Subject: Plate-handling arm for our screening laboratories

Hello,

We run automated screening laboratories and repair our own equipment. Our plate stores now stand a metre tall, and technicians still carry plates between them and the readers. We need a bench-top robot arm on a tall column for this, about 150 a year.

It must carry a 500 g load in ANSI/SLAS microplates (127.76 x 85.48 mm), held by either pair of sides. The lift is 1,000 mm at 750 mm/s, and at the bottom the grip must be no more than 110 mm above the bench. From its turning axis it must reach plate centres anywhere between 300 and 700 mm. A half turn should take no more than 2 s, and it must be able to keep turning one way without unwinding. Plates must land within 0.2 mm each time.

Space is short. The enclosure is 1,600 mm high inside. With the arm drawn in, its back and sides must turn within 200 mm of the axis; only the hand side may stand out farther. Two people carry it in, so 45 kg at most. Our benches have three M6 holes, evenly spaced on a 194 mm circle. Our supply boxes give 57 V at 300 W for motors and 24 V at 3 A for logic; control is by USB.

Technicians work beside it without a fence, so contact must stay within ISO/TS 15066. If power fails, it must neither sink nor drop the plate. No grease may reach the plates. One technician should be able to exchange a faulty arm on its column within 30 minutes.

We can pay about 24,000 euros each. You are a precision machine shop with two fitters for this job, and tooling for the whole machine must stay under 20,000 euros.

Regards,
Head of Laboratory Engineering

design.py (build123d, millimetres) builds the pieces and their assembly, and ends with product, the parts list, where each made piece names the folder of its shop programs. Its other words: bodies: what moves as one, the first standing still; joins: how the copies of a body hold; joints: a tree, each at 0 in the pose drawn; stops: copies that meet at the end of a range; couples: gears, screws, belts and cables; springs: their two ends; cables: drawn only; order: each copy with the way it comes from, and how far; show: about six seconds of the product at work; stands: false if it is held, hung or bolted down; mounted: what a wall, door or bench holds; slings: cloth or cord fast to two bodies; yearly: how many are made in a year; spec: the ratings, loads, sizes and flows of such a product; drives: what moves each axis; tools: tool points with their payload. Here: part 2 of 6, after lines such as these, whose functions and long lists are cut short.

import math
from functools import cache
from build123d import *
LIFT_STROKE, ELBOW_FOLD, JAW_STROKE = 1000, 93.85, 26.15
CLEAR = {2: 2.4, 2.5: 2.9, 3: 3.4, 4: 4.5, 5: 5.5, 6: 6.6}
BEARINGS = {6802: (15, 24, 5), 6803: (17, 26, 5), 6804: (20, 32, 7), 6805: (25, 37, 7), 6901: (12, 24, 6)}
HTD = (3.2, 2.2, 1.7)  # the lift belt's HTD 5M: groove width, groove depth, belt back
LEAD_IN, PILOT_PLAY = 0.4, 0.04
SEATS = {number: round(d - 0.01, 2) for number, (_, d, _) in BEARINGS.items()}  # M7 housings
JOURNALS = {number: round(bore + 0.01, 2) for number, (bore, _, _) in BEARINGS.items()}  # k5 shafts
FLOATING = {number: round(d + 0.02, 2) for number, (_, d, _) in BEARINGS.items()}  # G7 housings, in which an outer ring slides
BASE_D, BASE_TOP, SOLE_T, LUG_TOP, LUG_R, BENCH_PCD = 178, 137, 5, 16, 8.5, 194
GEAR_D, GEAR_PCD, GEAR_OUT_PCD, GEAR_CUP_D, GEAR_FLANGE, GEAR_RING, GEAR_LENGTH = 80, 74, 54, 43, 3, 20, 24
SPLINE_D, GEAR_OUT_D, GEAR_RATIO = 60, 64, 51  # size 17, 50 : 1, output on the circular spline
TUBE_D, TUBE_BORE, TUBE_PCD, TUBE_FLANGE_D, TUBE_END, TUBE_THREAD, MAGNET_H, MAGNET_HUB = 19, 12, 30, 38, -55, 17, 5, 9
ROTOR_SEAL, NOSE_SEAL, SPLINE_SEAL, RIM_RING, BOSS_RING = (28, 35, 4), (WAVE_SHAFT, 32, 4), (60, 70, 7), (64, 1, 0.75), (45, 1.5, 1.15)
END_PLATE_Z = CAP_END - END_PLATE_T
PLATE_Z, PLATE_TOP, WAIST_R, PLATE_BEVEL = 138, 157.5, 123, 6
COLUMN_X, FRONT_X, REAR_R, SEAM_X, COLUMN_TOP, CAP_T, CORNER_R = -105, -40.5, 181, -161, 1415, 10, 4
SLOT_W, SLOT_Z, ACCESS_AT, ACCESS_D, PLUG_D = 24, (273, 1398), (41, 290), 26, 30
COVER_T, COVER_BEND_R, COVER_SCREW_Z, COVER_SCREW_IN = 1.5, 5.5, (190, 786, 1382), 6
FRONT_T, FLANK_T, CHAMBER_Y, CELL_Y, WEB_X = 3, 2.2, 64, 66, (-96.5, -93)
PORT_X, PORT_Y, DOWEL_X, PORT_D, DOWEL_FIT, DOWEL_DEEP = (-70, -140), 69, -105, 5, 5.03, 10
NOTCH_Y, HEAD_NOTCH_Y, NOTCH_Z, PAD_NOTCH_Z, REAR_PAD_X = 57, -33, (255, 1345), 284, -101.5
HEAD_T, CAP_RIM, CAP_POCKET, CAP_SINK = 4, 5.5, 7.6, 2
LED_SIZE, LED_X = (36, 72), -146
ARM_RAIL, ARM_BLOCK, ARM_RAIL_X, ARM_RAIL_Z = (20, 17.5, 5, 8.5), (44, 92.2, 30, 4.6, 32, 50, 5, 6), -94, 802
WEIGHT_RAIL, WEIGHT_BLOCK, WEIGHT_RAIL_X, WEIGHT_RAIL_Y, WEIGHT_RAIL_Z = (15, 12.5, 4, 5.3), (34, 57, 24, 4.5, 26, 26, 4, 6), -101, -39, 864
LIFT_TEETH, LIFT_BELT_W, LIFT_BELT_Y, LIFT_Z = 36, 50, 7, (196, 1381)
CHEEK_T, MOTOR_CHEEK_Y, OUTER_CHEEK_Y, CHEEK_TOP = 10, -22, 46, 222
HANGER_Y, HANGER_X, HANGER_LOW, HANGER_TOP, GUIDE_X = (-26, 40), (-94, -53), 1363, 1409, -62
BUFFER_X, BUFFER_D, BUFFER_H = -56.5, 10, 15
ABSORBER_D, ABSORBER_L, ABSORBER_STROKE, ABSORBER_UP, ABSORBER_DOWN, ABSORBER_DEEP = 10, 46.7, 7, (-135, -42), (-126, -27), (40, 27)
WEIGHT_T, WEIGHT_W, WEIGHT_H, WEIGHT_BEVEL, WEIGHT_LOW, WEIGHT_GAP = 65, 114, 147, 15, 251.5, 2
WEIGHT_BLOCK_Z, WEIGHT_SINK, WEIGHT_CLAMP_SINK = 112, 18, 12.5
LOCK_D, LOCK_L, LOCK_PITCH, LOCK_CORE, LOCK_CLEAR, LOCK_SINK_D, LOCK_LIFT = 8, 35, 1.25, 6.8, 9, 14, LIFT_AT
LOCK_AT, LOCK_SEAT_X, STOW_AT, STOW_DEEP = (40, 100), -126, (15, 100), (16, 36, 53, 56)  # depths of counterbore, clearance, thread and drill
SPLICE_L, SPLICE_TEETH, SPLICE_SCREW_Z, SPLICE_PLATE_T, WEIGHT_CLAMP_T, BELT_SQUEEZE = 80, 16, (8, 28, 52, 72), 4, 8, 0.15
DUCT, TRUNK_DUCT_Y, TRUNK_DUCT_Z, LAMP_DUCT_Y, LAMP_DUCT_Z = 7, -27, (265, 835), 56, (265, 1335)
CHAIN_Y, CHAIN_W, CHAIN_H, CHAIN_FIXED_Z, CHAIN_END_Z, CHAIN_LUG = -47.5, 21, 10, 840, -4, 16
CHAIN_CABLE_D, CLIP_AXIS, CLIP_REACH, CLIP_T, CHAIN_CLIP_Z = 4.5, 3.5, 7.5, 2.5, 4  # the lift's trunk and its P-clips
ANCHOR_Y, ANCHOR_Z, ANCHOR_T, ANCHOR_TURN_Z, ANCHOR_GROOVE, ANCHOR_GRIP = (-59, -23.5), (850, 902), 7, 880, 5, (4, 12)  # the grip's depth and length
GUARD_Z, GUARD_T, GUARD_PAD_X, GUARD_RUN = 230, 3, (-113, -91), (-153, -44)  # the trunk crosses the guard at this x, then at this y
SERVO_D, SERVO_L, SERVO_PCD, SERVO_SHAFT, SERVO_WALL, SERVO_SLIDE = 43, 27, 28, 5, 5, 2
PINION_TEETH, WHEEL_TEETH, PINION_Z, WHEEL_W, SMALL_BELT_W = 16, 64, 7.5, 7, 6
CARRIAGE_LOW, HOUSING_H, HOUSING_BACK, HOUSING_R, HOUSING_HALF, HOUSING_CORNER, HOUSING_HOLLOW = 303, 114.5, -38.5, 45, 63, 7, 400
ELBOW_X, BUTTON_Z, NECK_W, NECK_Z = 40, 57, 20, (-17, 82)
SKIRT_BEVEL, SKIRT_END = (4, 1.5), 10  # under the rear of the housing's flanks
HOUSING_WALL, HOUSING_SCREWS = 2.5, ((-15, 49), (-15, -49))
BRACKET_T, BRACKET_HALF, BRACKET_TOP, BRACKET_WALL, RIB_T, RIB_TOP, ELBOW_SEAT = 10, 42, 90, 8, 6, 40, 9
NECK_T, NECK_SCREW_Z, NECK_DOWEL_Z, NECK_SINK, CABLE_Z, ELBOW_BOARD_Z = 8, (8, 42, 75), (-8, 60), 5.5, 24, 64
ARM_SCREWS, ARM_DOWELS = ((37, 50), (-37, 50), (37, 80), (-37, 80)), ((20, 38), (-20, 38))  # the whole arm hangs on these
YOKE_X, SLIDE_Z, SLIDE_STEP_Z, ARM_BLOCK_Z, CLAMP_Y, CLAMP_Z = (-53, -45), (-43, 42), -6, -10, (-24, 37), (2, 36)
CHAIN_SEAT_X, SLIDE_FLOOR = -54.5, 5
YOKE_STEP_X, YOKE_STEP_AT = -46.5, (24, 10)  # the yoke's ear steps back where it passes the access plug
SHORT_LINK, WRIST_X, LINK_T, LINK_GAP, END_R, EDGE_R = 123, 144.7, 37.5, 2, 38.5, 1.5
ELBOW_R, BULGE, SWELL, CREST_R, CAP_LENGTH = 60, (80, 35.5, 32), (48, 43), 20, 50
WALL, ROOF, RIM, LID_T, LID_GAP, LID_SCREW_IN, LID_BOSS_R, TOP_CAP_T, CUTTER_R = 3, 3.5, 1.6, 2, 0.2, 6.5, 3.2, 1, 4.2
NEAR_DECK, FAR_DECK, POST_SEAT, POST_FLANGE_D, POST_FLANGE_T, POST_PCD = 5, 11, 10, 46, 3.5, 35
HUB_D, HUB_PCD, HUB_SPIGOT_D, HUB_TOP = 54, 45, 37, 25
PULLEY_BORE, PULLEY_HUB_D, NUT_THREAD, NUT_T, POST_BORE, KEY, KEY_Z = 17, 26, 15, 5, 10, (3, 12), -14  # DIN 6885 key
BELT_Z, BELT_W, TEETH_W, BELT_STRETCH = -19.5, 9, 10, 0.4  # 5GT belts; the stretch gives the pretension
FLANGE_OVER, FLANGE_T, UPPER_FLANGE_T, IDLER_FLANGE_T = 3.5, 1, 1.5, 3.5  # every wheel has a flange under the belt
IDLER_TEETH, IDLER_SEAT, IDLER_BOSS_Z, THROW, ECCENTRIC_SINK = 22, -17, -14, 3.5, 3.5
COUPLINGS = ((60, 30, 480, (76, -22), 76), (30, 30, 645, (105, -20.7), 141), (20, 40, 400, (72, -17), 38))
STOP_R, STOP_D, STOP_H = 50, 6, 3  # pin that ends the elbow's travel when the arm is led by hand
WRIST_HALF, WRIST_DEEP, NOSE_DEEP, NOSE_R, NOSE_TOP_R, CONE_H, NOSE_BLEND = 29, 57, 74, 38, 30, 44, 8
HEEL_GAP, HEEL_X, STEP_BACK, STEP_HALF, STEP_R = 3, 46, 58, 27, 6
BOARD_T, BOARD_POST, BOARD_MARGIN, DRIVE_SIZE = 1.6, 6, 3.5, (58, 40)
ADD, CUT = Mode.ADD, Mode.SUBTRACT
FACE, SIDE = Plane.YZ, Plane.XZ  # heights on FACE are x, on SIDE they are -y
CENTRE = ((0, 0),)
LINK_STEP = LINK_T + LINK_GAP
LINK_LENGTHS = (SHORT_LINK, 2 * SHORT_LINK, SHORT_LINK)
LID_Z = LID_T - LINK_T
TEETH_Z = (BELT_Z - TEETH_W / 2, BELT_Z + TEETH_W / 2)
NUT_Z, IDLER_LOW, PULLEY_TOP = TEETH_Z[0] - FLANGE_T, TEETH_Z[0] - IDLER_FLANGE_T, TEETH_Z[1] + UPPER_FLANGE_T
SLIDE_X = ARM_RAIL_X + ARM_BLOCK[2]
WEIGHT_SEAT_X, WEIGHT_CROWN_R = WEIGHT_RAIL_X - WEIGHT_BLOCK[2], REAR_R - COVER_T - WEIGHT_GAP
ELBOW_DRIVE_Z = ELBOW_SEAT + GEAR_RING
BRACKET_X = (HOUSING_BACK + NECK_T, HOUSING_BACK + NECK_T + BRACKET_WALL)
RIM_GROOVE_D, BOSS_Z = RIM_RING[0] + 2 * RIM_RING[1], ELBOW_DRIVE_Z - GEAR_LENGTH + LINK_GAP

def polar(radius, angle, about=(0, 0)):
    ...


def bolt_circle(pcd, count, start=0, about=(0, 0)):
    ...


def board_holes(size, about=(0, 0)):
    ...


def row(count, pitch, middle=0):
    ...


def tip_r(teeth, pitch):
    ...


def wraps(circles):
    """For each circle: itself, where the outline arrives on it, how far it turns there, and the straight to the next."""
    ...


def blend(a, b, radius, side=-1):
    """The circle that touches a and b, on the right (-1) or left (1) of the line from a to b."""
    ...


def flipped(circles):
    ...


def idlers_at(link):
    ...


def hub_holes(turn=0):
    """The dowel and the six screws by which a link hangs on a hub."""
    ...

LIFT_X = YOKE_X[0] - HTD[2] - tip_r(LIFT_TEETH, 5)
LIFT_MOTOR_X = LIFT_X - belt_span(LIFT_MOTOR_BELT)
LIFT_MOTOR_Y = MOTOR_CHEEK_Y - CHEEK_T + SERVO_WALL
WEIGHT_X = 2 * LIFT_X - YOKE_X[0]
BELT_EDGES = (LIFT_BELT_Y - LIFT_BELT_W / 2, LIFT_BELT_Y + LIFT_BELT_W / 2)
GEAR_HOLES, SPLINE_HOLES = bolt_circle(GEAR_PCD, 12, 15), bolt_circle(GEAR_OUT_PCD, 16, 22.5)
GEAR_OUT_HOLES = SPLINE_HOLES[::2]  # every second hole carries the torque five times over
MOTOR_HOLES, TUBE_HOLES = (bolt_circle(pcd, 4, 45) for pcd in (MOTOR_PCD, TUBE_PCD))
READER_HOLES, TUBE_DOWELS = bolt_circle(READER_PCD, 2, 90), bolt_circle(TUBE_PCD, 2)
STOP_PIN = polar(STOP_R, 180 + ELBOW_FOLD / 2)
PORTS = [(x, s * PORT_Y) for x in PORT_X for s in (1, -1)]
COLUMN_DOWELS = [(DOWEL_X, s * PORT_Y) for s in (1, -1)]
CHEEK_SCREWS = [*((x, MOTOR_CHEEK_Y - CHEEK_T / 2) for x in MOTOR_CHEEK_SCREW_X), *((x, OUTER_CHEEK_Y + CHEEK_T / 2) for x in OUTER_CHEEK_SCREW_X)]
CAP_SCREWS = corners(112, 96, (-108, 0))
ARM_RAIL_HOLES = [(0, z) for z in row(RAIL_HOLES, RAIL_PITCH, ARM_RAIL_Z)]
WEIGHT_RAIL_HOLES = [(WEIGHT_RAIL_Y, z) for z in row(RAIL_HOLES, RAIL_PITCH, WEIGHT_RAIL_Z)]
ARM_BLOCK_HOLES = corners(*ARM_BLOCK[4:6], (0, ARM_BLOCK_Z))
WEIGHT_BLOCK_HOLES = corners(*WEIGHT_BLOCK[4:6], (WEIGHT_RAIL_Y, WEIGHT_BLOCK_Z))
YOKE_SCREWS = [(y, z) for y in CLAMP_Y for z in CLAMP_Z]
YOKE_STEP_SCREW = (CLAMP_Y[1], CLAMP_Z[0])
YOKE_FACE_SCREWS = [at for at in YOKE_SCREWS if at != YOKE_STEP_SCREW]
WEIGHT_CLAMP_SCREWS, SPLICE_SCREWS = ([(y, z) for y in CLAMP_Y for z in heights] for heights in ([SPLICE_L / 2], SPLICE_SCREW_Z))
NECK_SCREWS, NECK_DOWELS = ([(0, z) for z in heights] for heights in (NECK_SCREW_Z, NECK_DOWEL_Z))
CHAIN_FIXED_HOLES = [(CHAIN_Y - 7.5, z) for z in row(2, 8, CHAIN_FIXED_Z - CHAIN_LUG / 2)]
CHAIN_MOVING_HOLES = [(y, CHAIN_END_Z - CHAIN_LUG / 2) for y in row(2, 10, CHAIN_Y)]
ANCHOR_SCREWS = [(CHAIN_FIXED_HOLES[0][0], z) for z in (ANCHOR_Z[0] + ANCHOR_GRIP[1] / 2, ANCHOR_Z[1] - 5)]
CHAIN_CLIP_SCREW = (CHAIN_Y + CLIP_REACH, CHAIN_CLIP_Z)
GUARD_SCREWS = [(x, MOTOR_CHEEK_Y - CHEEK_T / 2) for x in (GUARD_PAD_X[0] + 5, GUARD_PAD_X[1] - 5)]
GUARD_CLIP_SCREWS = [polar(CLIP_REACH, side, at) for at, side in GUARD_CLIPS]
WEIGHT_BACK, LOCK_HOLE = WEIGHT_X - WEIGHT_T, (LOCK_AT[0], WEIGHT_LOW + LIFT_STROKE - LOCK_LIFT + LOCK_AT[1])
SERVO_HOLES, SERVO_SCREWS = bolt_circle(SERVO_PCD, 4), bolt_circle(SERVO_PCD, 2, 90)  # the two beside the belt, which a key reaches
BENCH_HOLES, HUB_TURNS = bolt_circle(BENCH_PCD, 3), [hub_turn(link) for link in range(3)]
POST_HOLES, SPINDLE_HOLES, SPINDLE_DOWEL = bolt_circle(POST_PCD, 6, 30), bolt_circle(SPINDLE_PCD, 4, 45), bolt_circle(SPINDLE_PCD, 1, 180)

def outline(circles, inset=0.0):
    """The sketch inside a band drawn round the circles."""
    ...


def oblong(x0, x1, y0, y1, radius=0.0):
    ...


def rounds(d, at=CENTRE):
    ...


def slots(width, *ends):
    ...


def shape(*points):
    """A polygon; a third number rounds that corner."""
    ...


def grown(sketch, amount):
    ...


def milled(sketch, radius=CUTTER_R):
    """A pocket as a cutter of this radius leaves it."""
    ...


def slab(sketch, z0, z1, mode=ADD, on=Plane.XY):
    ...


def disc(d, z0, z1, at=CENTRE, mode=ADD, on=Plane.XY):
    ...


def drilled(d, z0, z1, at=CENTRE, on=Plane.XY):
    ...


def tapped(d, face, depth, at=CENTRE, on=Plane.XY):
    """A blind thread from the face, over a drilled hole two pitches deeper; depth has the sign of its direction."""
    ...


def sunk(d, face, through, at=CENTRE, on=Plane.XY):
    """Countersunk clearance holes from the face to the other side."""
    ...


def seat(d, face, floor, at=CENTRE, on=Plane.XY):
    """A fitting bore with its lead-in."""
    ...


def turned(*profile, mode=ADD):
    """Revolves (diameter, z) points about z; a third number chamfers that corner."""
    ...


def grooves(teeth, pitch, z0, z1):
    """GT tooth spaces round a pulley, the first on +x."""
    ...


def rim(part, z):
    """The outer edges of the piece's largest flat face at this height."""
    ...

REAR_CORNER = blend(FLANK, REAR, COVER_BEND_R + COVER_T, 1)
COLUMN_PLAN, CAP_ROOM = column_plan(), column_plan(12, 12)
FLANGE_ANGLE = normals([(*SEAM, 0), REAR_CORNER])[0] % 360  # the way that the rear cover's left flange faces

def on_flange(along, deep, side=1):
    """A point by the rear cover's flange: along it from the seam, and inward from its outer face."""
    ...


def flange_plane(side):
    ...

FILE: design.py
@cache
def column_section():
    """The extrusion: a flat front, two closed cells with screw ports in the flanks, and a web with a pad for each rail."""
    inside = rounds(BASE_D - 2 * FLANK_T, [(COLUMN_X, 0)])
    land = [on_flange(-0.2, -2), on_flange(-0.2, COVER_T), on_flange(10, COVER_T), on_flange(10, COVER_T + 4.5), on_flange(1.2, COVER_T + 4.5)]
    back = [(-BASE_D * 2, land[0][1]), *land, (land[-1][0] + 2, CHAMBER_Y, 2), (WEB_X[0], CHAMBER_Y, 2)]
    rear_pad = [(WEB_X[0], 17, 2), (REAR_PAD_X, 14, 1), (REAR_PAD_X, -14, 1), (WEB_X[0], -17, 2), (WEB_X[0], WEIGHT_RAIL_Y + 13, 2),
                (WEIGHT_RAIL_X - 1.5, WEIGHT_RAIL_Y + 11, 1), (WEIGHT_RAIL_X - 1.5, WEIGHT_RAIL_Y - 10.5, 1), (WEB_X[0], WEIGHT_RAIL_Y - 12, 1.5)]
    front = [(FRONT_X - FRONT_T, CHAMBER_Y - 4, 2), (FRONT_X - FRONT_T - 4, CHAMBER_Y, 2), (WEB_X[1], CHAMBER_Y, 2), (WEB_X[1], 14.5, 0.8), (ARM_RAIL_X + 2, 13.5, 0.8)]
    mirrored = lambda points: [(p[0], -p[1], *p[2:]) for p in reversed(points)]
    ports = [*PORTS, *COLUMN_DOWELS]
    cell = milled((inside & oblong(0, -2 * BASE_D, CELL_Y, BASE_D)) - rounds(PORT_D + 4.6, ports), 1.5)
    with BuildSketch() as section:
        add(outline(COLUMN_PLAN))
        add(shape(*back, *rear_pad, *mirrored(back)), mode=CUT)
        add(shape(*front, *mirrored(front)), mode=CUT)
        add([cell, cell.mirror(Plane.XZ)], mode=CUT)
        with Locations(*PORTS):
            Circle(PORT_D / 2, mode=CUT)
        with Locations(*COLUMN_DOWELS):
            Circle(PORT_D / 2 - 0.2, mode=CUT)
        with Locations(*((x, y + math.copysign(4, y)) for x, y in ports)):
            Rectangle(PORT_D / 2, 5, mode=CUT)
    return section.sketch


def make_column():
    front = (FRONT_X, FRONT_X - FRONT_T)
    web = (ARM_RAIL_X + 3, WEIGHT_RAIL_X - 3)
    low = shape((-NOTCH_Y, PLATE_TOP - 1), (NOTCH_Y, PLATE_TOP - 1), (NOTCH_Y, NOTCH_Z[0], 9), (19, NOTCH_Z[0]), (19, PAD_NOTCH_Z, 9),
                (-19, PAD_NOTCH_Z, 9), (-19, NOTCH_Z[0]), (-NOTCH_Y, NOTCH_Z[0], 9))
    with BuildPart() as part:
        slab(column_section(), PLATE_TOP, COLUMN_TOP)
        slab(oblong(-SLOT_W / 2, SLOT_W / 2, *SLOT_Z, 5.5), *front, CUT, FACE)
        drilled(ACCESS_D, *front, [ACCESS_AT], FACE)
        slab(low & oblong(-CHAMBER_Y, CHAMBER_Y, 0, COLUMN_TOP), *web, CUT, FACE)  # room for the lift drive
        slab(oblong(HEAD_NOTCH_Y, NOTCH_Y, NOTCH_Z[1], COLUMN_TOP + 20, 9), *web, CUT, FACE)  # room for the upper pulley
        slab(oblong(-ARM_RAIL[0] / 2, ARM_RAIL[0] / 2 + 1, PLATE_TOP, COLUMN_TOP), ARM_RAIL_X, web[0], CUT, FACE)  # rail seat with its datum edge
        slab(oblong(WEIGHT_RAIL_Y - WEIGHT_RAIL[0] / 2, WEIGHT_RAIL_Y + WEIGHT_RAIL[0] / 2 + 1, PLATE_TOP, COLUMN_TOP), WEIGHT_RAIL_X, web[1], CUT, FACE)
        drilled(ARM_RAIL[2], *web, ARM_RAIL_HOLES, FACE)
        drilled(WEIGHT_RAIL[2], *web, WEIGHT_RAIL_HOLES, FACE)
        drilled(CLEAR[3], *web, [*CHAIN_FIXED_HOLES, *ANCHOR_SCREWS], FACE)
        drilled(LOCK_CLEAR, *web, [LOCK_HOLE], FACE)  # takes the tip of the lift's lock screw
        drilled(6, PLATE_TOP, PLATE_TOP + 20, PORTS)
        drilled(6, COLUMN_TOP, COLUMN_TOP - 20, PORTS)
        drilled(DOWEL_FIT, PLATE_TOP, PLATE_TOP + DOWEL_DEEP, COLUMN_DOWELS)
        for side in (1, -1):
            drilled(3, 0, -8, [(z, 0) for z in COVER_SCREW_Z], flange_plane(side))
    return part.part


def make_rear_cover():
    corner = REAR_CORNER[:2]
    bend_end = math.degrees(math.atan2(corner[1], corner[0]))
    with BuildPart() as part:
        with BuildSketch(Plane.XY.offset(PLATE_TOP + 0.5)):
            with BuildLine():
                for side in (1, -1):
                    Line(on_flange(0, 0, side), on_flange(0, COVER_T, side))
                for deep in (0, COVER_T):
                    bend = [polar(REAR_CORNER[2] - deep, a, corner) for a in (FLANGE_ANGLE, (FLANGE_ANGLE + bend_end) / 2, bend_end)]
                    for side in (1, -1):
                        Line(on_flange(0, deep, side), (bend[0][0], side * bend[0][1]))
                        ThreePointArc(*((x, side * y) for x, y in bend))
                    ThreePointArc(bend[-1], (deep - REAR_R, 0), (bend[-1][0], -bend[-1][1]))
            make_face()
        extrude(amount=COLUMN_TOP - PLATE_TOP - 1, dir=(0, 0, 1))
        for side in (1, -1):
            drilled(CLEAR[3], 0.5, -COVER_T - 0.5, [(z, 0) for z in COVER_SCREW_Z], flange_plane(side))
    return part.part


def make_head_plate():  # closes the column and carries the upper pulley
    z = (COLUMN_TOP, COLUMN_TOP + HEAD_T)
    with BuildPart() as part:
        slab(outline(CAP_ROOM, CAP_RIM + 0.5), *z)
        drilled(CLEAR[6], *z, PORTS)
        drilled(CLEAR[5], *z, [(LIFT_X, y) for y in HANGER_Y])
        drilled(4.2, *z, [(GUIDE_X, y) for y in HANGER_Y])
        slab(Pos(LED_X, 0) * oblong(-16, 16, -27, 27, 4), *z, CUT)  # the lamps shine through here
        drilled(2.5, *z, board_holes(LED_SIZE, (LED_X, 0)))
        drilled(3, *z, CAP_SCREWS)
    return part.part


def make_top_cap():  # opal, so that the status lamps light its rim
    top = COLUMN_TOP + CAP_T
    with BuildPart() as part:
        slab(outline(COLUMN_PLAN), COLUMN_TOP, top)
        fillet(rim(part, top), 2)
        slab(outline(CAP_ROOM, CAP_RIM), COLUMN_TOP, COLUMN_TOP + HEAD_T, CUT)
        slab(milled(outline(CAP_ROOM, CAP_RIM) - rounds(16, CAP_SCREWS), 5.5), COLUMN_TOP, COLUMN_TOP + CAP_POCKET, CUT)
        drilled(CLEAR[3], top, COLUMN_TOP, CAP_SCREWS)
        drilled(6.5, top, top - CAP_SINK, CAP_SCREWS)
    return part.part


# ======== Lift


def servo_slots(about, z0, z1, on=Plane.XY):
    """The slots that let a servomotor slide to tension its belt."""
    slide = lambda p: ((about[0] + p[0] - SERVO_SLIDE / 2, about[1] + p[1]), (about[0] + p[0] + SERVO_SLIDE / 2, about[1] + p[1]))
    slab(slots(17, slide((0, 0))), z0, z1, CUT, on)
    slab(slots(CLEAR[3], *map(slide, SERVO_SCREWS)), z0, z1, CUT, on)


def cheek_bearing(inner, outer):
    seat(SEATS[6901], inner, inner + math.copysign(BEARINGS[6901][2], outer - inner), [(LIFT_X, LIFT_Z[0])], SIDE)
    drilled(21, inner, outer, [(LIFT_X, LIFT_Z[0])], SIDE)


def make_motor_cheek():  # carries the lift motor, a pulley bearing, the belt guard and the carriage's buffer; the weight's lower absorber lands on it
    inner, outer, post = -MOTOR_CHEEK_Y, CHEEK_T - MOTOR_CHEEK_Y, CARRIAGE_LOW + SLIDE_Z[0] - BUFFER_H
    motor, back = (LIFT_MOTOR_X, LIFT_Z[0]), -166
    pad = [(GUARD_PAD_X[1], CHEEK_TOP, 6.5), (GUARD_PAD_X[1], GUARD_Z), (GUARD_PAD_X[0], GUARD_Z), (GUARD_PAD_X[0], CHEEK_TOP, 6.5)]
    with BuildPart() as part:
        slab(shape((BUFFER_X + 6, PLATE_TOP), (BUFFER_X + 6, post), (BUFFER_X - 6, post), (BUFFER_X - 6, CHEEK_TOP, 12), *pad, (back, CHEEK_TOP, 8), (back, PLATE_TOP)), inner, outer, on=SIDE)
        cheek_bearing(inner, outer)
        slab(slots(SERVO_D + 2, ((back - 5, motor[1]), (motor[0] + SERVO_SLIDE / 2, motor[1]))), inner, -LIFT_MOTOR_Y, CUT, SIDE)
        servo_slots(motor, inner, outer, SIDE)
        tapped(4, PLATE_TOP, 11, CHEEK_SCREWS[:3])
        tapped(4, post, -9, [(BUFFER_X, -inner - CHEEK_T / 2)])
        tapped(3, GUARD_Z, -6.5, GUARD_SCREWS)
    return part.part


def make_belt_guard():  # carries the trunk over the lift motor's belt and wheel; the weight's absorber passes through its notch
    (x, y), back, front, side, z = ABSORBER_DOWN, GUARD_RUN[0] - 8, GUARD_PAD_X[1], GUARD_RUN[1] - 12, (GUARD_Z, GUARD_Z + GUARD_T)
    with BuildPart() as part:
        slab(shape((front, MOTOR_CHEEK_Y, 2), (x + 9, MOTOR_CHEEK_Y, 2), (x + 9, y - 9, 8), (x - 9, y - 9, 8), (x - 9, -12, 3), (back, -12, 3), (back, side, 12), (front, side, 6)), *z)
        drilled(CLEAR[3], *z, GUARD_SCREWS)
        drilled(3, *z, GUARD_CLIP_SCREWS)
    return part.part


ANCHOR_TURN = (TRUNK_DUCT_Y - 3 * CHAIN_CABLE_D, ANCHOR_TURN_Z, 3 * CHAIN_CABLE_D)
ANCHOR_SWING = math.degrees(math.acos((TRUNK_DUCT_Y - CHAIN_Y) / (2 * ANCHOR_TURN[2])))  # past the half turn, and back into line with the chain


def make_cable_anchor():  # turns the trunk from its duct into the chain, and squeezes its jacket against the web just above the chain
    face, (deep, long), half = WEB_X[1], ANCHOR_GRIP, (TRUNK_DUCT_Y - CHAIN_Y) / 2
    way = [(CHAIN_Y + half, CHAIN_FIXED_Z, half), ANCHOR_TURN, (*polar(2 * ANCHOR_TURN[2], 180 + ANCHOR_SWING, ANCHOR_TURN), -ANCHOR_TURN[2])]
    groove = outline(way, -ANCHOR_GROOVE / 2) - outline(way, ANCHOR_GROOVE / 2)
    with BuildPart() as part:
        slab(oblong(*ANCHOR_Y, *ANCHOR_Z, 0.5), face, face + ANCHOR_T, on=FACE)
        slab(groove, face, face + deep, CUT, FACE)
        slab(groove - oblong(ANCHOR_Y[0], CHAIN_Y + half, 0, ANCHOR_Z[0] + long), face, face + ANCHOR_GROOVE, CUT, FACE)
        drilled(ANCHOR_GROOVE, face, face + ANCHOR_GROOVE, [(CHAIN_Y, ANCHOR_Z[0] + long)], FACE)
        drilled(3, face, face + ANCHOR_T, ANCHOR_SCREWS, FACE)
    return part.part


def make_outer_cheek():
    inner, outer = -OUTER_CHEEK_Y, -OUTER_CHEEK_Y - CHEEK_T
    with BuildPart() as part:
        slab(shape((LIFT_X + 18, PLATE_TOP), (LIFT_X + 18, LIFT_Z[0] + 18, 17), (LIFT_X - 18, LIFT_Z[0] + 18, 17), (-116, PLATE_TOP + 16, 10), (-116, PLATE_TOP)), inner, outer, on=SIDE)
        cheek_bearing(inner, outer)
        tapped(4, PLATE_TOP, 11, CHEEK_SCREWS[3:])
    return part.part


def flatted_shaft(d, z0, z1, *flats):
    turned((0, z0), (d, z0, 0.5), (d, z1, 0.5), (0, z1))
    for z in flats:
        slab(oblong(-8, 8, z - 3.5, z + 3.5), 5.2, 8, CUT, FACE)


LIFT_WHEEL_Y = LIFT_MOTOR_Y - PINION_Z
LIFT_SET_Y = (LIFT_WHEEL_Y - WHEEL_W - 4.5, OUTER_CHEEK_Y - 6.5)  # set screws of wheel and pulley


def make_lift_shaft():  # its z is the column's y
    with BuildPart() as part:
        flatted_shaft(JOURNALS[6901], LIFT_SET_Y[0] - 5, OUTER_CHEEK_Y + 7, *LIFT_SET_Y)
    return part.part


def make_idler_axle():
    with BuildPart() as part:
        flatted_shaft(BEARINGS[6901][0], HANGER_Y[0] - CHEEK_T / 2, HANGER_Y[1] + CHEEK_T / 2, *HANGER_Y)
    return part.part


def make_lift_wheel():  # 3GT
    tips, back, end = 2 * tip_r(WHEEL_TEETH, 3), LIFT_WHEEL_Y - WHEEL_W, LIFT_SET_Y[0] - 4.5
    with BuildPart() as part:
        turned((12.03, LIFT_WHEEL_Y, LEAD_IN), (tips, LIFT_WHEEL_Y), (tips, back), (26, back), (26, end, 0.5), (12.03, end, LEAD_IN))
        grooves(WHEEL_TEETH, 3, LIFT_WHEEL_Y, back)
        drilled(4, 0, 14, [(0, LIFT_SET_Y[0])], FACE)
    return part.part


def make_idler_hanger():  # hangs on a jack screw that tensions the lift belt
    with BuildPart() as part:
        slab(oblong(*HANGER_X, HANGER_LOW, HANGER_TOP, 2), -CHEEK_T / 2, CHEEK_T / 2, on=SIDE)
        seat(12.03, CHEEK_T / 2, -CHEEK_T / 2, [(LIFT_X, LIFT_Z[1])], SIDE)
        tapped(5, HANGER_TOP, -17, [(LIFT_X, 0)])
        drilled(4, HANGER_TOP, HANGER_TOP - 12, [(GUIDE_X, 0)])
        drilled(4, HANGER_LOW, LIFT_Z[1], [(LIFT_X, 0)])
    return part.part


ABSORBER_HOLES = ((ABSORBER_UP, WEIGHT_H, -ABSORBER_DEEP[0]), (ABSORBER_DOWN, 0, ABSORBER_DEEP[1]))


def make_counterweight():  # z = 0 is its underside; it goes in from behind and rests on the splice plate's upper edge
    back, half = WEIGHT_BACK, WEIGHT_W / 2
    block_edge, block_end = WEIGHT_RAIL_Y + WEIGHT_BLOCK[0] / 2 + 1.5, WEIGHT_BLOCK_Z - WEIGHT_BLOCK[1] / 2
    flat = shape((WEIGHT_X, half), (back + WEIGHT_BEVEL, half), (back, half - WEIGHT_BEVEL), (back, WEIGHT_BEVEL - half), (back + WEIGHT_BEVEL, -half), (WEIGHT_X, -half))
    with BuildPart() as part:
        slab(flat & rounds(2 * WEIGHT_CROWN_R), 0, WEIGHT_H)
        slab(oblong(-WEIGHT_W, CLAMP_Y[1] + 14, -SPLICE_L, SPLICE_L, 9), WEIGHT_X, WEIGHT_X - SPLICE_PLATE_T, CUT, FACE)
        slab(oblong(-WEIGHT_W, WEIGHT_W, WEIGHT_H - 35, WEIGHT_H), WEIGHT_X, WEIGHT_X - 2.5, CUT, FACE)  # clears the upper pulley's flanges
        slab(oblong(-WEIGHT_W, block_edge, block_end - 12, 2 * WEIGHT_H, 9), WEIGHT_X, WEIGHT_SEAT_X, CUT, FACE)
        drilled(CLEAR[4], WEIGHT_X, back, WEIGHT_BLOCK_HOLES, FACE)
        drilled(7.5, back, back + WEIGHT_SINK, WEIGHT_BLOCK_HOLES, FACE)
        drilled(CLEAR[5], WEIGHT_X, back, WEIGHT_CLAMP_SCREWS, FACE)
        drilled(9.5, back, back + WEIGHT_CLAMP_SINK, WEIGHT_CLAMP_SCREWS, FACE)
        drilled(12, WEIGHT_X, back, [(WEIGHT_RAIL_Y, block_end - 6)], FACE)  # reaches the block's grease nipple
        drilled(LOCK_SINK_D, back, LOCK_SEAT_X, [LOCK_AT], FACE)
        drilled(LOCK_D, LOCK_SEAT_X, WEIGHT_X, [LOCK_AT], FACE)
        for d, depth in zip((LOCK_SINK_D, LOCK_CLEAR, LOCK_D, LOCK_CORE), STOW_DEEP):
            drilled(d, back, back + depth, [STOW_AT], FACE)
        for at, face, depth in ABSORBER_HOLES:  # M10 x 1
            drilled(ABSORBER_D, face, face + depth, [at])
            drilled(ABSORBER_D - 1, face, face + depth + math.copysign(2, depth), [at])
    return part.part


def belt_grip(face, way, z0, z1, teeth):
    """The recess for the lift belt in a clamp's face at this x, with grooves for its teeth at these heights."""
    width, depth, back = *HTD[:2], HTD[2] - BELT_SQUEEZE
    edges, ridges = (BELT_EDGES[0] - 0.5, BELT_EDGES[1] + 0.5), [z0, *(z + s * width / 2 for z in teeth for s in (-1, 1)), z1]
    slab(oblong(*edges, z0, z1), face, face + way * back, CUT, FACE)
    for low, high in [(z0, ridges[2]), *zip(ridges[3:-3:2], ridges[4:-3:2]), (ridges[-3], z1)]:
        slab(oblong(*edges, low - 5 * (low == z0), high + 5 * (high == z1), 1.55), face, face + way * (back + depth), CUT, FACE)


def splice_plan():
    return oblong(CLAMP_Y[0] - 5.5, CLAMP_Y[1] + 5.5, 0, SPLICE_L, 2)


def make_weight_clamp():  # the belt's two ends butt in it, and each pulls on seven ridges
    with BuildPart() as part:
        slab(splice_plan(), WEIGHT_X, WEIGHT_X + WEIGHT_CLAMP_T, on=FACE)
        belt_grip(WEIGHT_X, 1, 0, SPLICE_L, row(SPLICE_TEETH, 5, SPLICE_L / 2))
        drilled(4, WEIGHT_X, WEIGHT_X + WEIGHT_CLAMP_T, SPLICE_SCREWS, FACE)
        drilled(5, WEIGHT_X, WEIGHT_X + WEIGHT_CLAMP_T, WEIGHT_CLAMP_SCREWS, FACE)
    return part.part


def make_splice_plate():  # shuts the clamp in plain view, before the weight goes in
    back = WEIGHT_X - SPLICE_PLATE_T
    with BuildPart() as part:
        slab(splice_plan(), back, WEIGHT_X, on=FACE)
        sunk(4, back, WEIGHT_X, SPLICE_SCREWS, FACE)
        drilled(CLEAR[5], back, WEIGHT_X, WEIGHT_CLAMP_SCREWS, FACE)
    return part.part


def make_slide_plate():  # bolts to the arm's bearing block and grips the belt's teeth
    low, high, left, right, ear = *SLIDE_Z, CLAMP_Y[1] + 6, CHAIN_Y - CHAIN_W / 2, CHAIN_CLIP_Z + 5
    with BuildPart() as part:
        slab(shape((-33, low), (23, low, 2), (23, SLIDE_STEP_Z, 6), (left, SLIDE_STEP_Z, 2), (left, high, 2), (-33, high), (-33, ear, 6), (right, ear, 2),
                   (right, CHAIN_END_Z - CHAIN_LUG, 2), (-33, CHAIN_END_Z - CHAIN_LUG, 6)), YOKE_X[0], SLIDE_X, on=FACE)
        slab(oblong(2 * right, -32, low, high), YOKE_X[0], CHAIN_SEAT_X, CUT, FACE)
        belt_grip(YOKE_X[0], -1, low, high, row(9, 5, 20))
        drilled(CLEAR[5], YOKE_X[0], SLIDE_X, ARM_BLOCK_HOLES, FACE)
        drilled(10.5, YOKE_X[0], SLIDE_X + SLIDE_FLOOR, ARM_BLOCK_HOLES, FACE)
        drilled(5, YOKE_X[0], SLIDE_X, YOKE_SCREWS, FACE)
        drilled(3, YOKE_X[0], SLIDE_X, [*CHAIN_MOVING_HOLES, CHAIN_CLIP_SCREW], FACE)
    return part.part


def make_yoke():  # reaches round the belt, from the slide plate to the neck
    left, right, half, low = CLAMP_Y[1] + 7, CLAMP_Y[0] - 7, SLOT_W / 2, SLIDE_STEP_Z + 1
    with BuildPart() as part:
        slab(shape((-half, NECK_Z[0], 2), (half, NECK_Z[0], 2), (half, low, 6), (left, low, 2), (left, SLIDE_Z[1] + 1, 2), (half, SLIDE_Z[1] + 1, 6), (half, NECK_Z[1], 2),
                   (-half, NECK_Z[1], 2), (-half, SLIDE_Z[1] + 1, 6), (right, SLIDE_Z[1] + 1, 2), (right, low, 2), (-half, low, 6)), *YOKE_X, on=FACE)
        slab(slots(9, ((right, CABLE_Z), (-1, CABLE_Z))), *YOKE_X, CUT, FACE)
        slab(oblong(YOKE_STEP_AT[0], 2 * left, NECK_Z[0], YOKE_STEP_AT[1], 6), YOKE_STEP_X, YOKE_X[1], CUT, FACE)
        sunk(5, YOKE_X[1], YOKE_X[0], YOKE_FACE_SCREWS, FACE)
        sunk(5, YOKE_STEP_X, YOKE_X[0], [YOKE_STEP_SCREW], FACE)
        drilled(5, *YOKE_X, NECK_SCREWS, FACE)
        drilled(4, *YOKE_X, NECK_DOWELS, FACE)
    return part.part


def make_neck():  # its web passes through the column's slot, and its plate takes the finished arm
    web, plate = (YOKE_X[1], HOUSING_BACK), (HOUSING_BACK, BRACKET_X[0])
    with BuildPart() as part:
        slab(oblong(-NECK_W / 2, NECK_W / 2, *NECK_Z, 3), *web, on=FACE)
        slab(oblong(-BRACKET_HALF, BRACKET_HALF, 0, BRACKET_TOP, 1), *plate, on=FACE)
        slab(slots(9, ((-NECK_W, CABLE_Z), (-1, CABLE_Z))), web[0], plate[1], CUT, FACE)
        drilled(CLEAR[5], web[0], plate[1], NECK_SCREWS, FACE)
        drilled(9.5, plate[1] - NECK_SINK, plate[1], NECK_SCREWS, FACE)
        drilled(4.03, web[0], plate[1], NECK_DOWELS, FACE)
        drilled(5, *plate, ARM_SCREWS, FACE)
        drilled(4, *plate, ARM_DOWELS, FACE)
    return part.part


# ======== Elbow housing

NOSE = (ELBOW_X, 0, HOUSING_R)
HEEL = (HOUSING_BACK + HOUSING_CORNER, HOUSING_HALF - HOUSING_CORNER, HOUSING_CORNER)
HOUSING_PLAN = [NOSE, blend(NOSE, HEEL, -HOUSING_HOLLOW), HEEL, *flipped([blend(NOSE, HEEL, -HOUSING_HOLLOW), HEEL])]
BUTTON_X = ELBOW_X + HOUSING_R - 1


def stop_groove():
    """The stop pin runs in it; 0.3 mm of play at the sides, 0.05 at the ends."""
    swing = ELBOW_FOLD / 2 - math.degrees(0.25 / STOP_R)
    with BuildSketch() as sketch:
        SlotArc(Edge.make_three_point_arc(*(polar(STOP_R, 180 + k * swing, NOSE) for k in (-1, 0, 1))), STOP_D + 0.6)
    return sketch.sketch


def make_elbow_bracket():  # its four screws lie beside the drive and the board, where a driver reaches them
    (back, face), axis, rib = BRACKET_X, [(ELBOW_X, 0)], BRACKET_HALF - RIB_T
    with BuildPart() as part:
        slab(outline(HOUSING_PLAN, HOUSING_WALL + 0.4) & oblong(back, BASE_D, -BASE_D, BASE_D), 0, BRACKET_T)
        slab(oblong(back, face, -BRACKET_HALF, BRACKET_HALF), 0, BRACKET_TOP)
        slab(oblong(face - 1, 10, -BRACKET_HALF, BRACKET_HALF) - oblong(face, 40, -rib, rib, 11), BRACKET_T, RIB_TOP)
        drilled(GEAR_OUT_D + 1, 0, BRACKET_T, axis)
        seat(GEAR_D, BRACKET_T, ELBOW_SEAT, axis)
        drilled(3, 0, BRACKET_T, [(x + ELBOW_X, y) for x, y in GEAR_HOLES])
        slab(stop_groove(), 0, STOP_H + 0.5, CUT)
        sunk(3, 0, BRACKET_T, HOUSING_SCREWS)
        drilled(CLEAR[5], back, face, ARM_SCREWS, FACE)
        drilled(4.03, back, face, ARM_DOWELS, FACE)
        drilled(12, back, face, [(-1, CABLE_Z)], FACE)  # the trunk's plug passes it endwise
        drilled(2.5, back, face, board_holes(DRIVE_SIZE, (0, ELBOW_BOARD_Z)), FACE)
    return part.part

def make_elbow_cover():
    button, (high, deep) = [(0, BUTTON_Z)], SKIRT_BEVEL
    bevel = extrude(oblong(HOUSING_BACK - 1, SKIRT_END, -BASE_D, BASE_D), high) - loft([outline(HOUSING_PLAN, deep), Pos(0, 0, high) * outline(HOUSING_PLAN)])
    with BuildPart() as part:
        slab(outline(HOUSING_PLAN), 0, HOUSING_H)
        fillet(rim(part, HOUSING_H), 2)
        add(bevel, mode=CUT)
        slab(outline(HOUSING_PLAN, HOUSING_WALL), SKIRT_BEVEL[0], HOUSING_H - HOUSING_WALL, CUT)
        slab(outline(HOUSING_PLAN, HOUSING_WALL) & oblong(BRACKET_X[0] - 0.4, BASE_D, -BASE_D, BASE_D), 0, SKIRT_BEVEL[0], CUT)
        slab(oblong(-BRACKET_HALF - 0.4, BRACKET_HALF + 0.4, 0, BRACKET_TOP + 0.5), HOUSING_BACK, BRACKET_X[0], CUT, FACE)
        for x, y in HOUSING_SCREWS:  # bosses for heat-set inserts
            slab(slots(9, ((x, y), (x, y * 1.2))) & outline(HOUSING_PLAN, 1), BRACKET_T, BRACKET_T + 14)
        drilled(4, BRACKET_T, BRACKET_T + 8, HOUSING_SCREWS)
        disc(20, BUTTON_X - 3.5, BUTTON_X - 0.5, button, on=FACE)
        drilled(17, BUTTON_X, BUTTON_X + 2, button, FACE)
        drilled(12.3, BUTTON_X - 5, BUTTON_X, button, FACE)
    return part.part


# ======== Arm; pivot pieces have z = 0 on the top of the lower link


def link_plan(link):
    length = LINK_LENGTHS[link]
    if link == 0:
        return [(0, 0, ELBOW_R), (length, 0, END_R), BULGE]
    crest = SWELL[link - 1] - CREST_R
    return [(0, 0, END_R), (length / 2, -crest, CREST_R), (length, 0, END_R), (length / 2, crest, CREST_R)]


def lid_screws(link):
    """On the straight flanks by flank and share of its length, then at the near tip; all clear of the belt and of the stretched arm."""
    flanks = [step[3] for step in wraps([(x, y, r - LID_SCREW_IN) for x, y, r in link_plan(link)])]
    shares = (((0, 0.03), (1, 0.55), (2, 0.9)), ((0, 0.25), (1, 0.72), (2, 0.25), (3, 0.72)), ((0, 0.7), (2, 0.9), (3, 0.95)))[link]
    along = [tuple(round(a + (b - a) * share, 1) for a, b in zip(*flanks[k])) for k, share in shares]
    return [*along, (LID_SCREW_IN - link_plan(link)[0][2], 0)]


def cap_plan(link, gap=0.0):
    start = LINK_LENGTHS[link] - CAP_LENGTH + gap
    return milled(outline(link_plan(link), RIM + 0.4 + gap) & oblong(start, 3 * SHORT_LINK, -BASE_D, BASE_D), 3.2 - gap)


def hub_seat(z, turn):
    """The bore, dowel hole and screw holes by which a link hangs on a hub."""
    pin, screws = hub_holes(turn)
    seat(HUB_SPIGOT_D, z, z - NEAR_DECK)
    drilled(4.03, z, z - NEAR_DECK, pin)
    drilled(CLEAR[4], z, z - NEAR_DECK, screws)


def link_body(link):
    """A link is an upturned tub: the belt runs inside, and the far pivot's post hangs from its roof."""
    plan, far, studs = link_plan(link), (LINK_LENGTHS[link], 0), [(x + THROW, y) for x, y in idlers_at(link)]
    room = outline(plan, WALL) - lid_bosses(lid_screws(link), outline(plan))
    if link == 2:  # leaves 4.2 mm round the last hub's flange, for the belt to pass
        room += rounds(2 * (END_R - 2), [far])
    near_deck, far_deck = 33, far[0] - POST_FLANGE_D / 2 - 3
    with BuildPart() as part:
        slab(outline(plan), 0, -LINK_T)
        fillet(rim(part, 0), EDGE_R)
        chamfer(rim(part, -LINK_T), 0.5)
        slab(outline(plan, RIM), LID_Z, -LINK_T, CUT)
        slab(milled(room), -FAR_DECK, LID_Z, CUT)
        slab(milled(room & oblong(-BASE_D, far_deck, -BASE_D, BASE_D)), -NEAR_DECK, -FAR_DECK, CUT)
        slab(milled((room & oblong(near_deck, far_deck, -BASE_D, BASE_D)) - rounds(18, studs)), -ROOF, -NEAR_DECK, CUT)
        disc(16, -ROOF, IDLER_BOSS_Z, studs)
        tapped(4, IDLER_BOSS_Z, 8, studs)
        seat(POST_FLANGE_D, -FAR_DECK, -POST_SEAT, [far])
        tapped(3, -POST_SEAT, 5.5, [(far[0] + x, y) for x, y in POST_HOLES])
        slab(slots(9, ((far[0] - 34, 0), (far[0] + 2, 0))), -FAR_DECK, 0 if link else -ROOF, CUT)  # cable way to the post
        tapped(2.5, LID_Z, 5.5, lid_screws(link))
        if link:
            slab(cap_plan(link), 0, -TOP_CAP_T, CUT)
            hub_seat(0, HUB_TURNS[link - 1])
        else:
            spigot, face = GEAR_CUP_D + 0.2 - PILOT_PLAY, BOSS_Z
            turned((0, 0), (2 * (ELBOW_R - 2), 0), (2 * (ELBOW_R - 2), 1), (GEAR_OUT_D - 1, 1), (GEAR_OUT_D - 1, face), (spigot, face),
                   (spigot, face + 1.5, LEAD_IN), (0, face + 1.5))
            seat(NOSE_SEAL[1], face + 1.5, face + 1.5 - NOSE_SEAL[2])
            slab(rounds(BOSS_RING[0] + 2 * BOSS_RING[1]) - rounds(spigot), face, face - BOSS_RING[2], CUT)
            seat(FLOATING[6803], -NEAR_DECK, face)  # the gearbox alone sets the link's height
            tapped(2, -NEAR_DECK, 4.5, READER_HOLES)
            drilled(CLEAR[3], -NEAR_DECK, face, GEAR_OUT_HOLES)
            drilled(STOP_D, -NEAR_DECK, 1, [STOP_PIN])
    return part.part


def lid_bosses(screws, plan):
    """A boss round each screw, joined to the nearest wall."""
    wall = plan.face().outer_wire()
    nearest = [wall.closest_points(Vector(*p))[0] for p in screws]
    return slots(2 * LID_BOSS_R, *((p, (q.X, q.Y)) for p, q in zip(screws, nearest)))


def make_first_link():
    return link_body(0)


def make_second_link():
    return link_body(1)


def make_third_link():
    return link_body(2)


def lid(plan, face, inner, screws, hole=0, at=CENTRE):
    with BuildPart() as part:
        slab(plan, face, inner)
        sunk(2.5, face, inner, screws)
        if hole:
            drilled(hole, face, inner, at)
    return part.part


def link_lid(link):  # forked round the hub, so that it tilts and draws out with the arm whole
    far = LINK_LENGTHS[link]
    plan = outline(link_plan(link), RIM + LID_GAP) & oblong(-BASE_D, far + 16, -BASE_D, BASE_D)
    return lid(plan - slots(HUB_D + 1, ((far, 0), (far + END_R, 0))), -LINK_T, LID_Z, lid_screws(link))


def make_first_lid():
    return link_lid(0)


def make_second_lid():
    return link_lid(1)


def make_third_lid():
    return link_lid(2)


def link_cap(link):  # bonded over the cable way
    with BuildPart() as part:
        slab(cap_plan(link, LID_GAP), 0, -TOP_CAP_T)
    return part.part


def make_second_link_cap():
    return link_cap(1)


def make_third_link_cap():
    return link_cap(2)


POST_RELIEF = (TEETH_Z[0] + 0.4, TEETH_Z[0] + 2.4)


def pulley_end(top):
    """The lower end of a post, from its bore outward: lock nut thread M15 x 1, relief, and the pulley's seat up to this height."""
    end, relief = NUT_Z - NUT_T, NUT_THREAD - 1.4
    return [(POST_BORE, end, 0.8), (NUT_THREAD, end, 0.7), (NUT_THREAD, POST_RELIEF[0]), *((relief, z) for z in POST_RELIEF),
            (JOURNALS[6803], POST_RELIEF[1], LEAD_IN), (JOURNALS[6803], top)]


def keyseat():
    half = (KEY[1] - KEY[0]) / 2
    slab(slots(KEY[0], ((0, KEY_Z - half), (0, KEY_Z + half))), PULLEY_BORE / 2 - 1.8, PULLEY_BORE, CUT, FACE)


def post(end):
    flange, top = POST_FLANGE_D - PILOT_PLAY, LINK_STEP - POST_SEAT
    with BuildPart() as part:
        turned(*end, (JOURNALS[6804], HUB_TOP), (23.5, HUB_TOP), (23.5, top - POST_FLANGE_T), (flange, top - POST_FLANGE_T, 0.3),
               (flange, top, 0.3), (POST_BORE, top, 1.5))
        sunk(3, top - POST_FLANGE_T, top, POST_HOLES)
    return part.part


def make_pivot_post():
    with BuildPart() as part:
        add(post([*pulley_end(0.3 - NEAR_DECK), (JOURNALS[6804], 0.3 - NEAR_DECK, LEAD_IN)]))
        keyseat()
    return part.part


def make_last_post():  # ends in M20 x 1 under its bearings
    screw, end = BEARINGS[6804][0], -NEAR_DECK - NUT_T
    return post([(POST_BORE, end, 1.5), (screw, end, 0.7), (screw, 0.2 - NEAR_DECK), (screw - 1.4, 0.2 - NEAR_DECK),
                 (screw - 1.4, 2.2 - NEAR_DECK), (screw, 2.2 - NEAR_DECK), (JOURNALS[6804], 3 - NEAR_DECK)])


ELBOW_POST_Z = ELBOW_DRIVE_Z - END_PLATE_Z + LINK_GAP


def make_elbow_post():  # holds the first pulley still, through the hollow drive
    tube = TUBE_D - PILOT_PLAY
    with BuildPart() as part:
        turned(*pulley_end(0), (tube, 0), (tube, ELBOW_POST_Z), (TUBE_FLANGE_D, ELBOW_POST_Z), (TUBE_FLANGE_D, ELBOW_POST_Z + 4, 0.3),
               (POST_BORE, ELBOW_POST_Z + 4, 1.5))
        drilled(CLEAR[3], ELBOW_POST_Z, ELBOW_POST_Z + 4, TUBE_HOLES)
        drilled(4.03, ELBOW_POST_Z, ELBOW_POST_Z + 4, TUBE_DOWELS)
        keyseat()
    return part.part


def make_bearing_spacer():
    low, high = BEARINGS[6804][2] - NEAR_DECK, HUB_TOP - BEARINGS[6804][2]
    with BuildPart() as part:
        turned((20.1, low, 0.2), (23.5, low), (23.5, high), (20.1, high, 0.2))
    return part.part


def hub(teeth):
    """Turns on the post; its teeth lie in the upper link, and the lower link hangs on its face."""
    bore, width = SEATS[6804], BEARINGS[6804][2]
    tips, under, spigot = 2 * tip_r(teeth, 5), HUB_TOP - TEETH_W, HUB_SPIGOT_D - PILOT_PLAY
    flange = [(HUB_D, under - 1.5), (tips + 2, under - 1.5), (tips + 2, under)] if tips > HUB_D else [(HUB_D, under)]
    with BuildPart() as part:
        turned((bore, -NEAR_DECK, LEAD_IN), (spigot, -NEAR_DECK, LEAD_IN), (spigot, 0), (HUB_D, 0, 0.3), *flange, (tips, under), (tips, HUB_TOP),
               (bore, HUB_TOP, LEAD_IN), (bore, HUB_TOP - width), (29, HUB_TOP - width), (29, width - NEAR_DECK), (bore, width - NEAR_DECK))
        grooves(teeth, 5, under, HUB_TOP)
        drilled(4, 0, 6, hub_holes()[0])
        tapped(4, 0, 8.5, hub_holes()[1])
    return part.part


def make_pivot_hub():
    return hub(COUPLINGS[0][1])


def make_last_hub():
    return hub(COUPLINGS[2][1])


def fixed_pulley(teeth, nose):
    """Keyed to the post of the link above; nose is the diameter that bears on the inner ring."""
    tips, (low, high), bore = 2 * tip_r(teeth, 5), TEETH_Z, PULLEY_BORE + 0.03
    with BuildPart() as part:
        turned((bore, low, LEAD_IN), (tips, low), (tips, high), (tips + FLANGE_OVER, high), (tips + FLANGE_OVER, PULLEY_TOP), (PULLEY_HUB_D, PULLEY_TOP),
               (PULLEY_HUB_D, -NEAR_DECK - 1, 0.3), (nose, -NEAR_DECK - 1), (nose, -NEAR_DECK), (bore, -NEAR_DECK, 0.2))
        grooves(teeth, 5, low, high)
        slab(oblong(0, PULLEY_BORE / 2 + 1.4, -KEY[0] / 2, KEY[0] / 2), low, -NEAR_DECK, CUT)
        if teeth > 40:
            drilled(22, low, PULLEY_TOP, bolt_circle(57, 6, 30))
    return part.part


def make_elbow_pulley():
    return fixed_pulley(COUPLINGS[0][0], 19.8)


def make_second_pulley():
    return fixed_pulley(COUPLINGS[1][0], 23.5)


def make_third_pulley():
    return fixed_pulley(COUPLINGS[2][0], 23.5)


def lower_flange(teeth):
    """Goes under a fixed pulley once the belt is on; the lock nut clamps it with its wide face."""
    with BuildPart() as part:
        disc(round(2 * tip_r(teeth, 5) + FLANGE_OVER), NUT_Z, TEETH_Z[0])
        drilled(NUT_THREAD + 0.2, NUT_Z, TEETH_Z[0])
    return part.part


def make_elbow_flange():
    return lower_flange(COUPLINGS[0][0])


def make_second_flange():
    return lower_flange(COUPLINGS[1][0])


def make_third_flange():
    return lower_flange(COUPLINGS[2][0])


def make_idler():  # its flange lies under the belt
    bore, tips, (low, high) = SEATS[6802], 2 * tip_r(IDLER_TEETH, 5), TEETH_Z
    with BuildPart() as part:
        turned((bore, IDLER_LOW, LEAD_IN), (tips + FLANGE_OVER, IDLER_LOW), (tips + FLANGE_OVER, low), (tips, low), (tips, high), (22, high), (22, IDLER_SEAT), (bore, IDLER_SEAT))
        grooves(IDLER_TEETH, 5, low, high)
    return part.part


ECCENTRIC_Z = IDLER_LOW - 3


# Each belt has a tensioner on each run. Both turned outward tension it and keep its timing; one out and one in trims the next link's angle.
def make_eccentric():  # turned by its 13 mm flats, then clamped by its screw
    journal, collar = JOURNALS[6802], IDLER_SEAT - BEARINGS[6802][2]
    with BuildPart() as part:
        turned((0, ECCENTRIC_Z), (17.5, ECCENTRIC_Z, 0.3), (17.5, collar), (journal, collar), (journal, IDLER_BOSS_Z, 0.3), (0, IDLER_BOSS_Z))
        drilled(4.2, ECCENTRIC_Z, IDLER_BOSS_Z, [(THROW, 0)])
        drilled(7.5, ECCENTRIC_Z, ECCENTRIC_Z + ECCENTRIC_SINK, [(THROW, 0)])
        for side in (1, -1):
            slab(oblong(-10, 10, side * 6.5, side * 10), ECCENTRIC_Z, IDLER_LOW, CUT)
    return part.part


# ======== Wrist link


def nose_circles(radius, half):
    """The round nose, and the blends by which it leaves flanks of this half width."""
    hollow = (WRIST_X - math.sqrt((radius + NOSE_BLEND) ** 2 - (half + NOSE_BLEND) ** 2), half + NOSE_BLEND, -NOSE_BLEND)
    return [*flipped([hollow]), (WRIST_X, 0, radius), hollow]


def wrist_plan(radius):
    """The upper body; its heel is hollowed so that the third link clears it when folded."""
    clear = END_R + HEEL_GAP
    horn = (math.sqrt((clear + 2) ** 2 - (WRIST_HALF - 2) ** 2), 2 - WRIST_HALF, 2)
    return [*nose_circles(radius, WRIST_HALF), (HEEL_X + 4, WRIST_HALF - 4, 4), (0, 0, -clear), horn]


TONGUE_WAIST = (HEEL_X + 10, WRIST_HALF + 60, -60)
TONGUE_PLAN = [*nose_circles(NOSE_R, WRIST_HALF), TONGUE_WAIST, (0, 0, END_R), *flipped([TONGUE_WAIST])]
STEP_CORNER = (WRIST_X - STEP_BACK + STEP_R, STEP_HALF - STEP_R, STEP_R)
STEP_PLAN = [*nose_circles(NOSE_R, STEP_HALF), STEP_CORNER, *flipped([STEP_CORNER])]
TONGUE_END = 62  # where the tongue's pocket and lid end


def tongue_plan(inset, radius):
    return milled(outline(TONGUE_PLAN, inset) & oblong(-BASE_D, TONGUE_END + WALL - inset, -BASE_D, BASE_D), radius)


def wrist_lid_plan(gap=0.0):
    return milled(grown(outline(wrist_plan(NOSE_TOP_R)), -RIM - gap), 3.2 - gap)
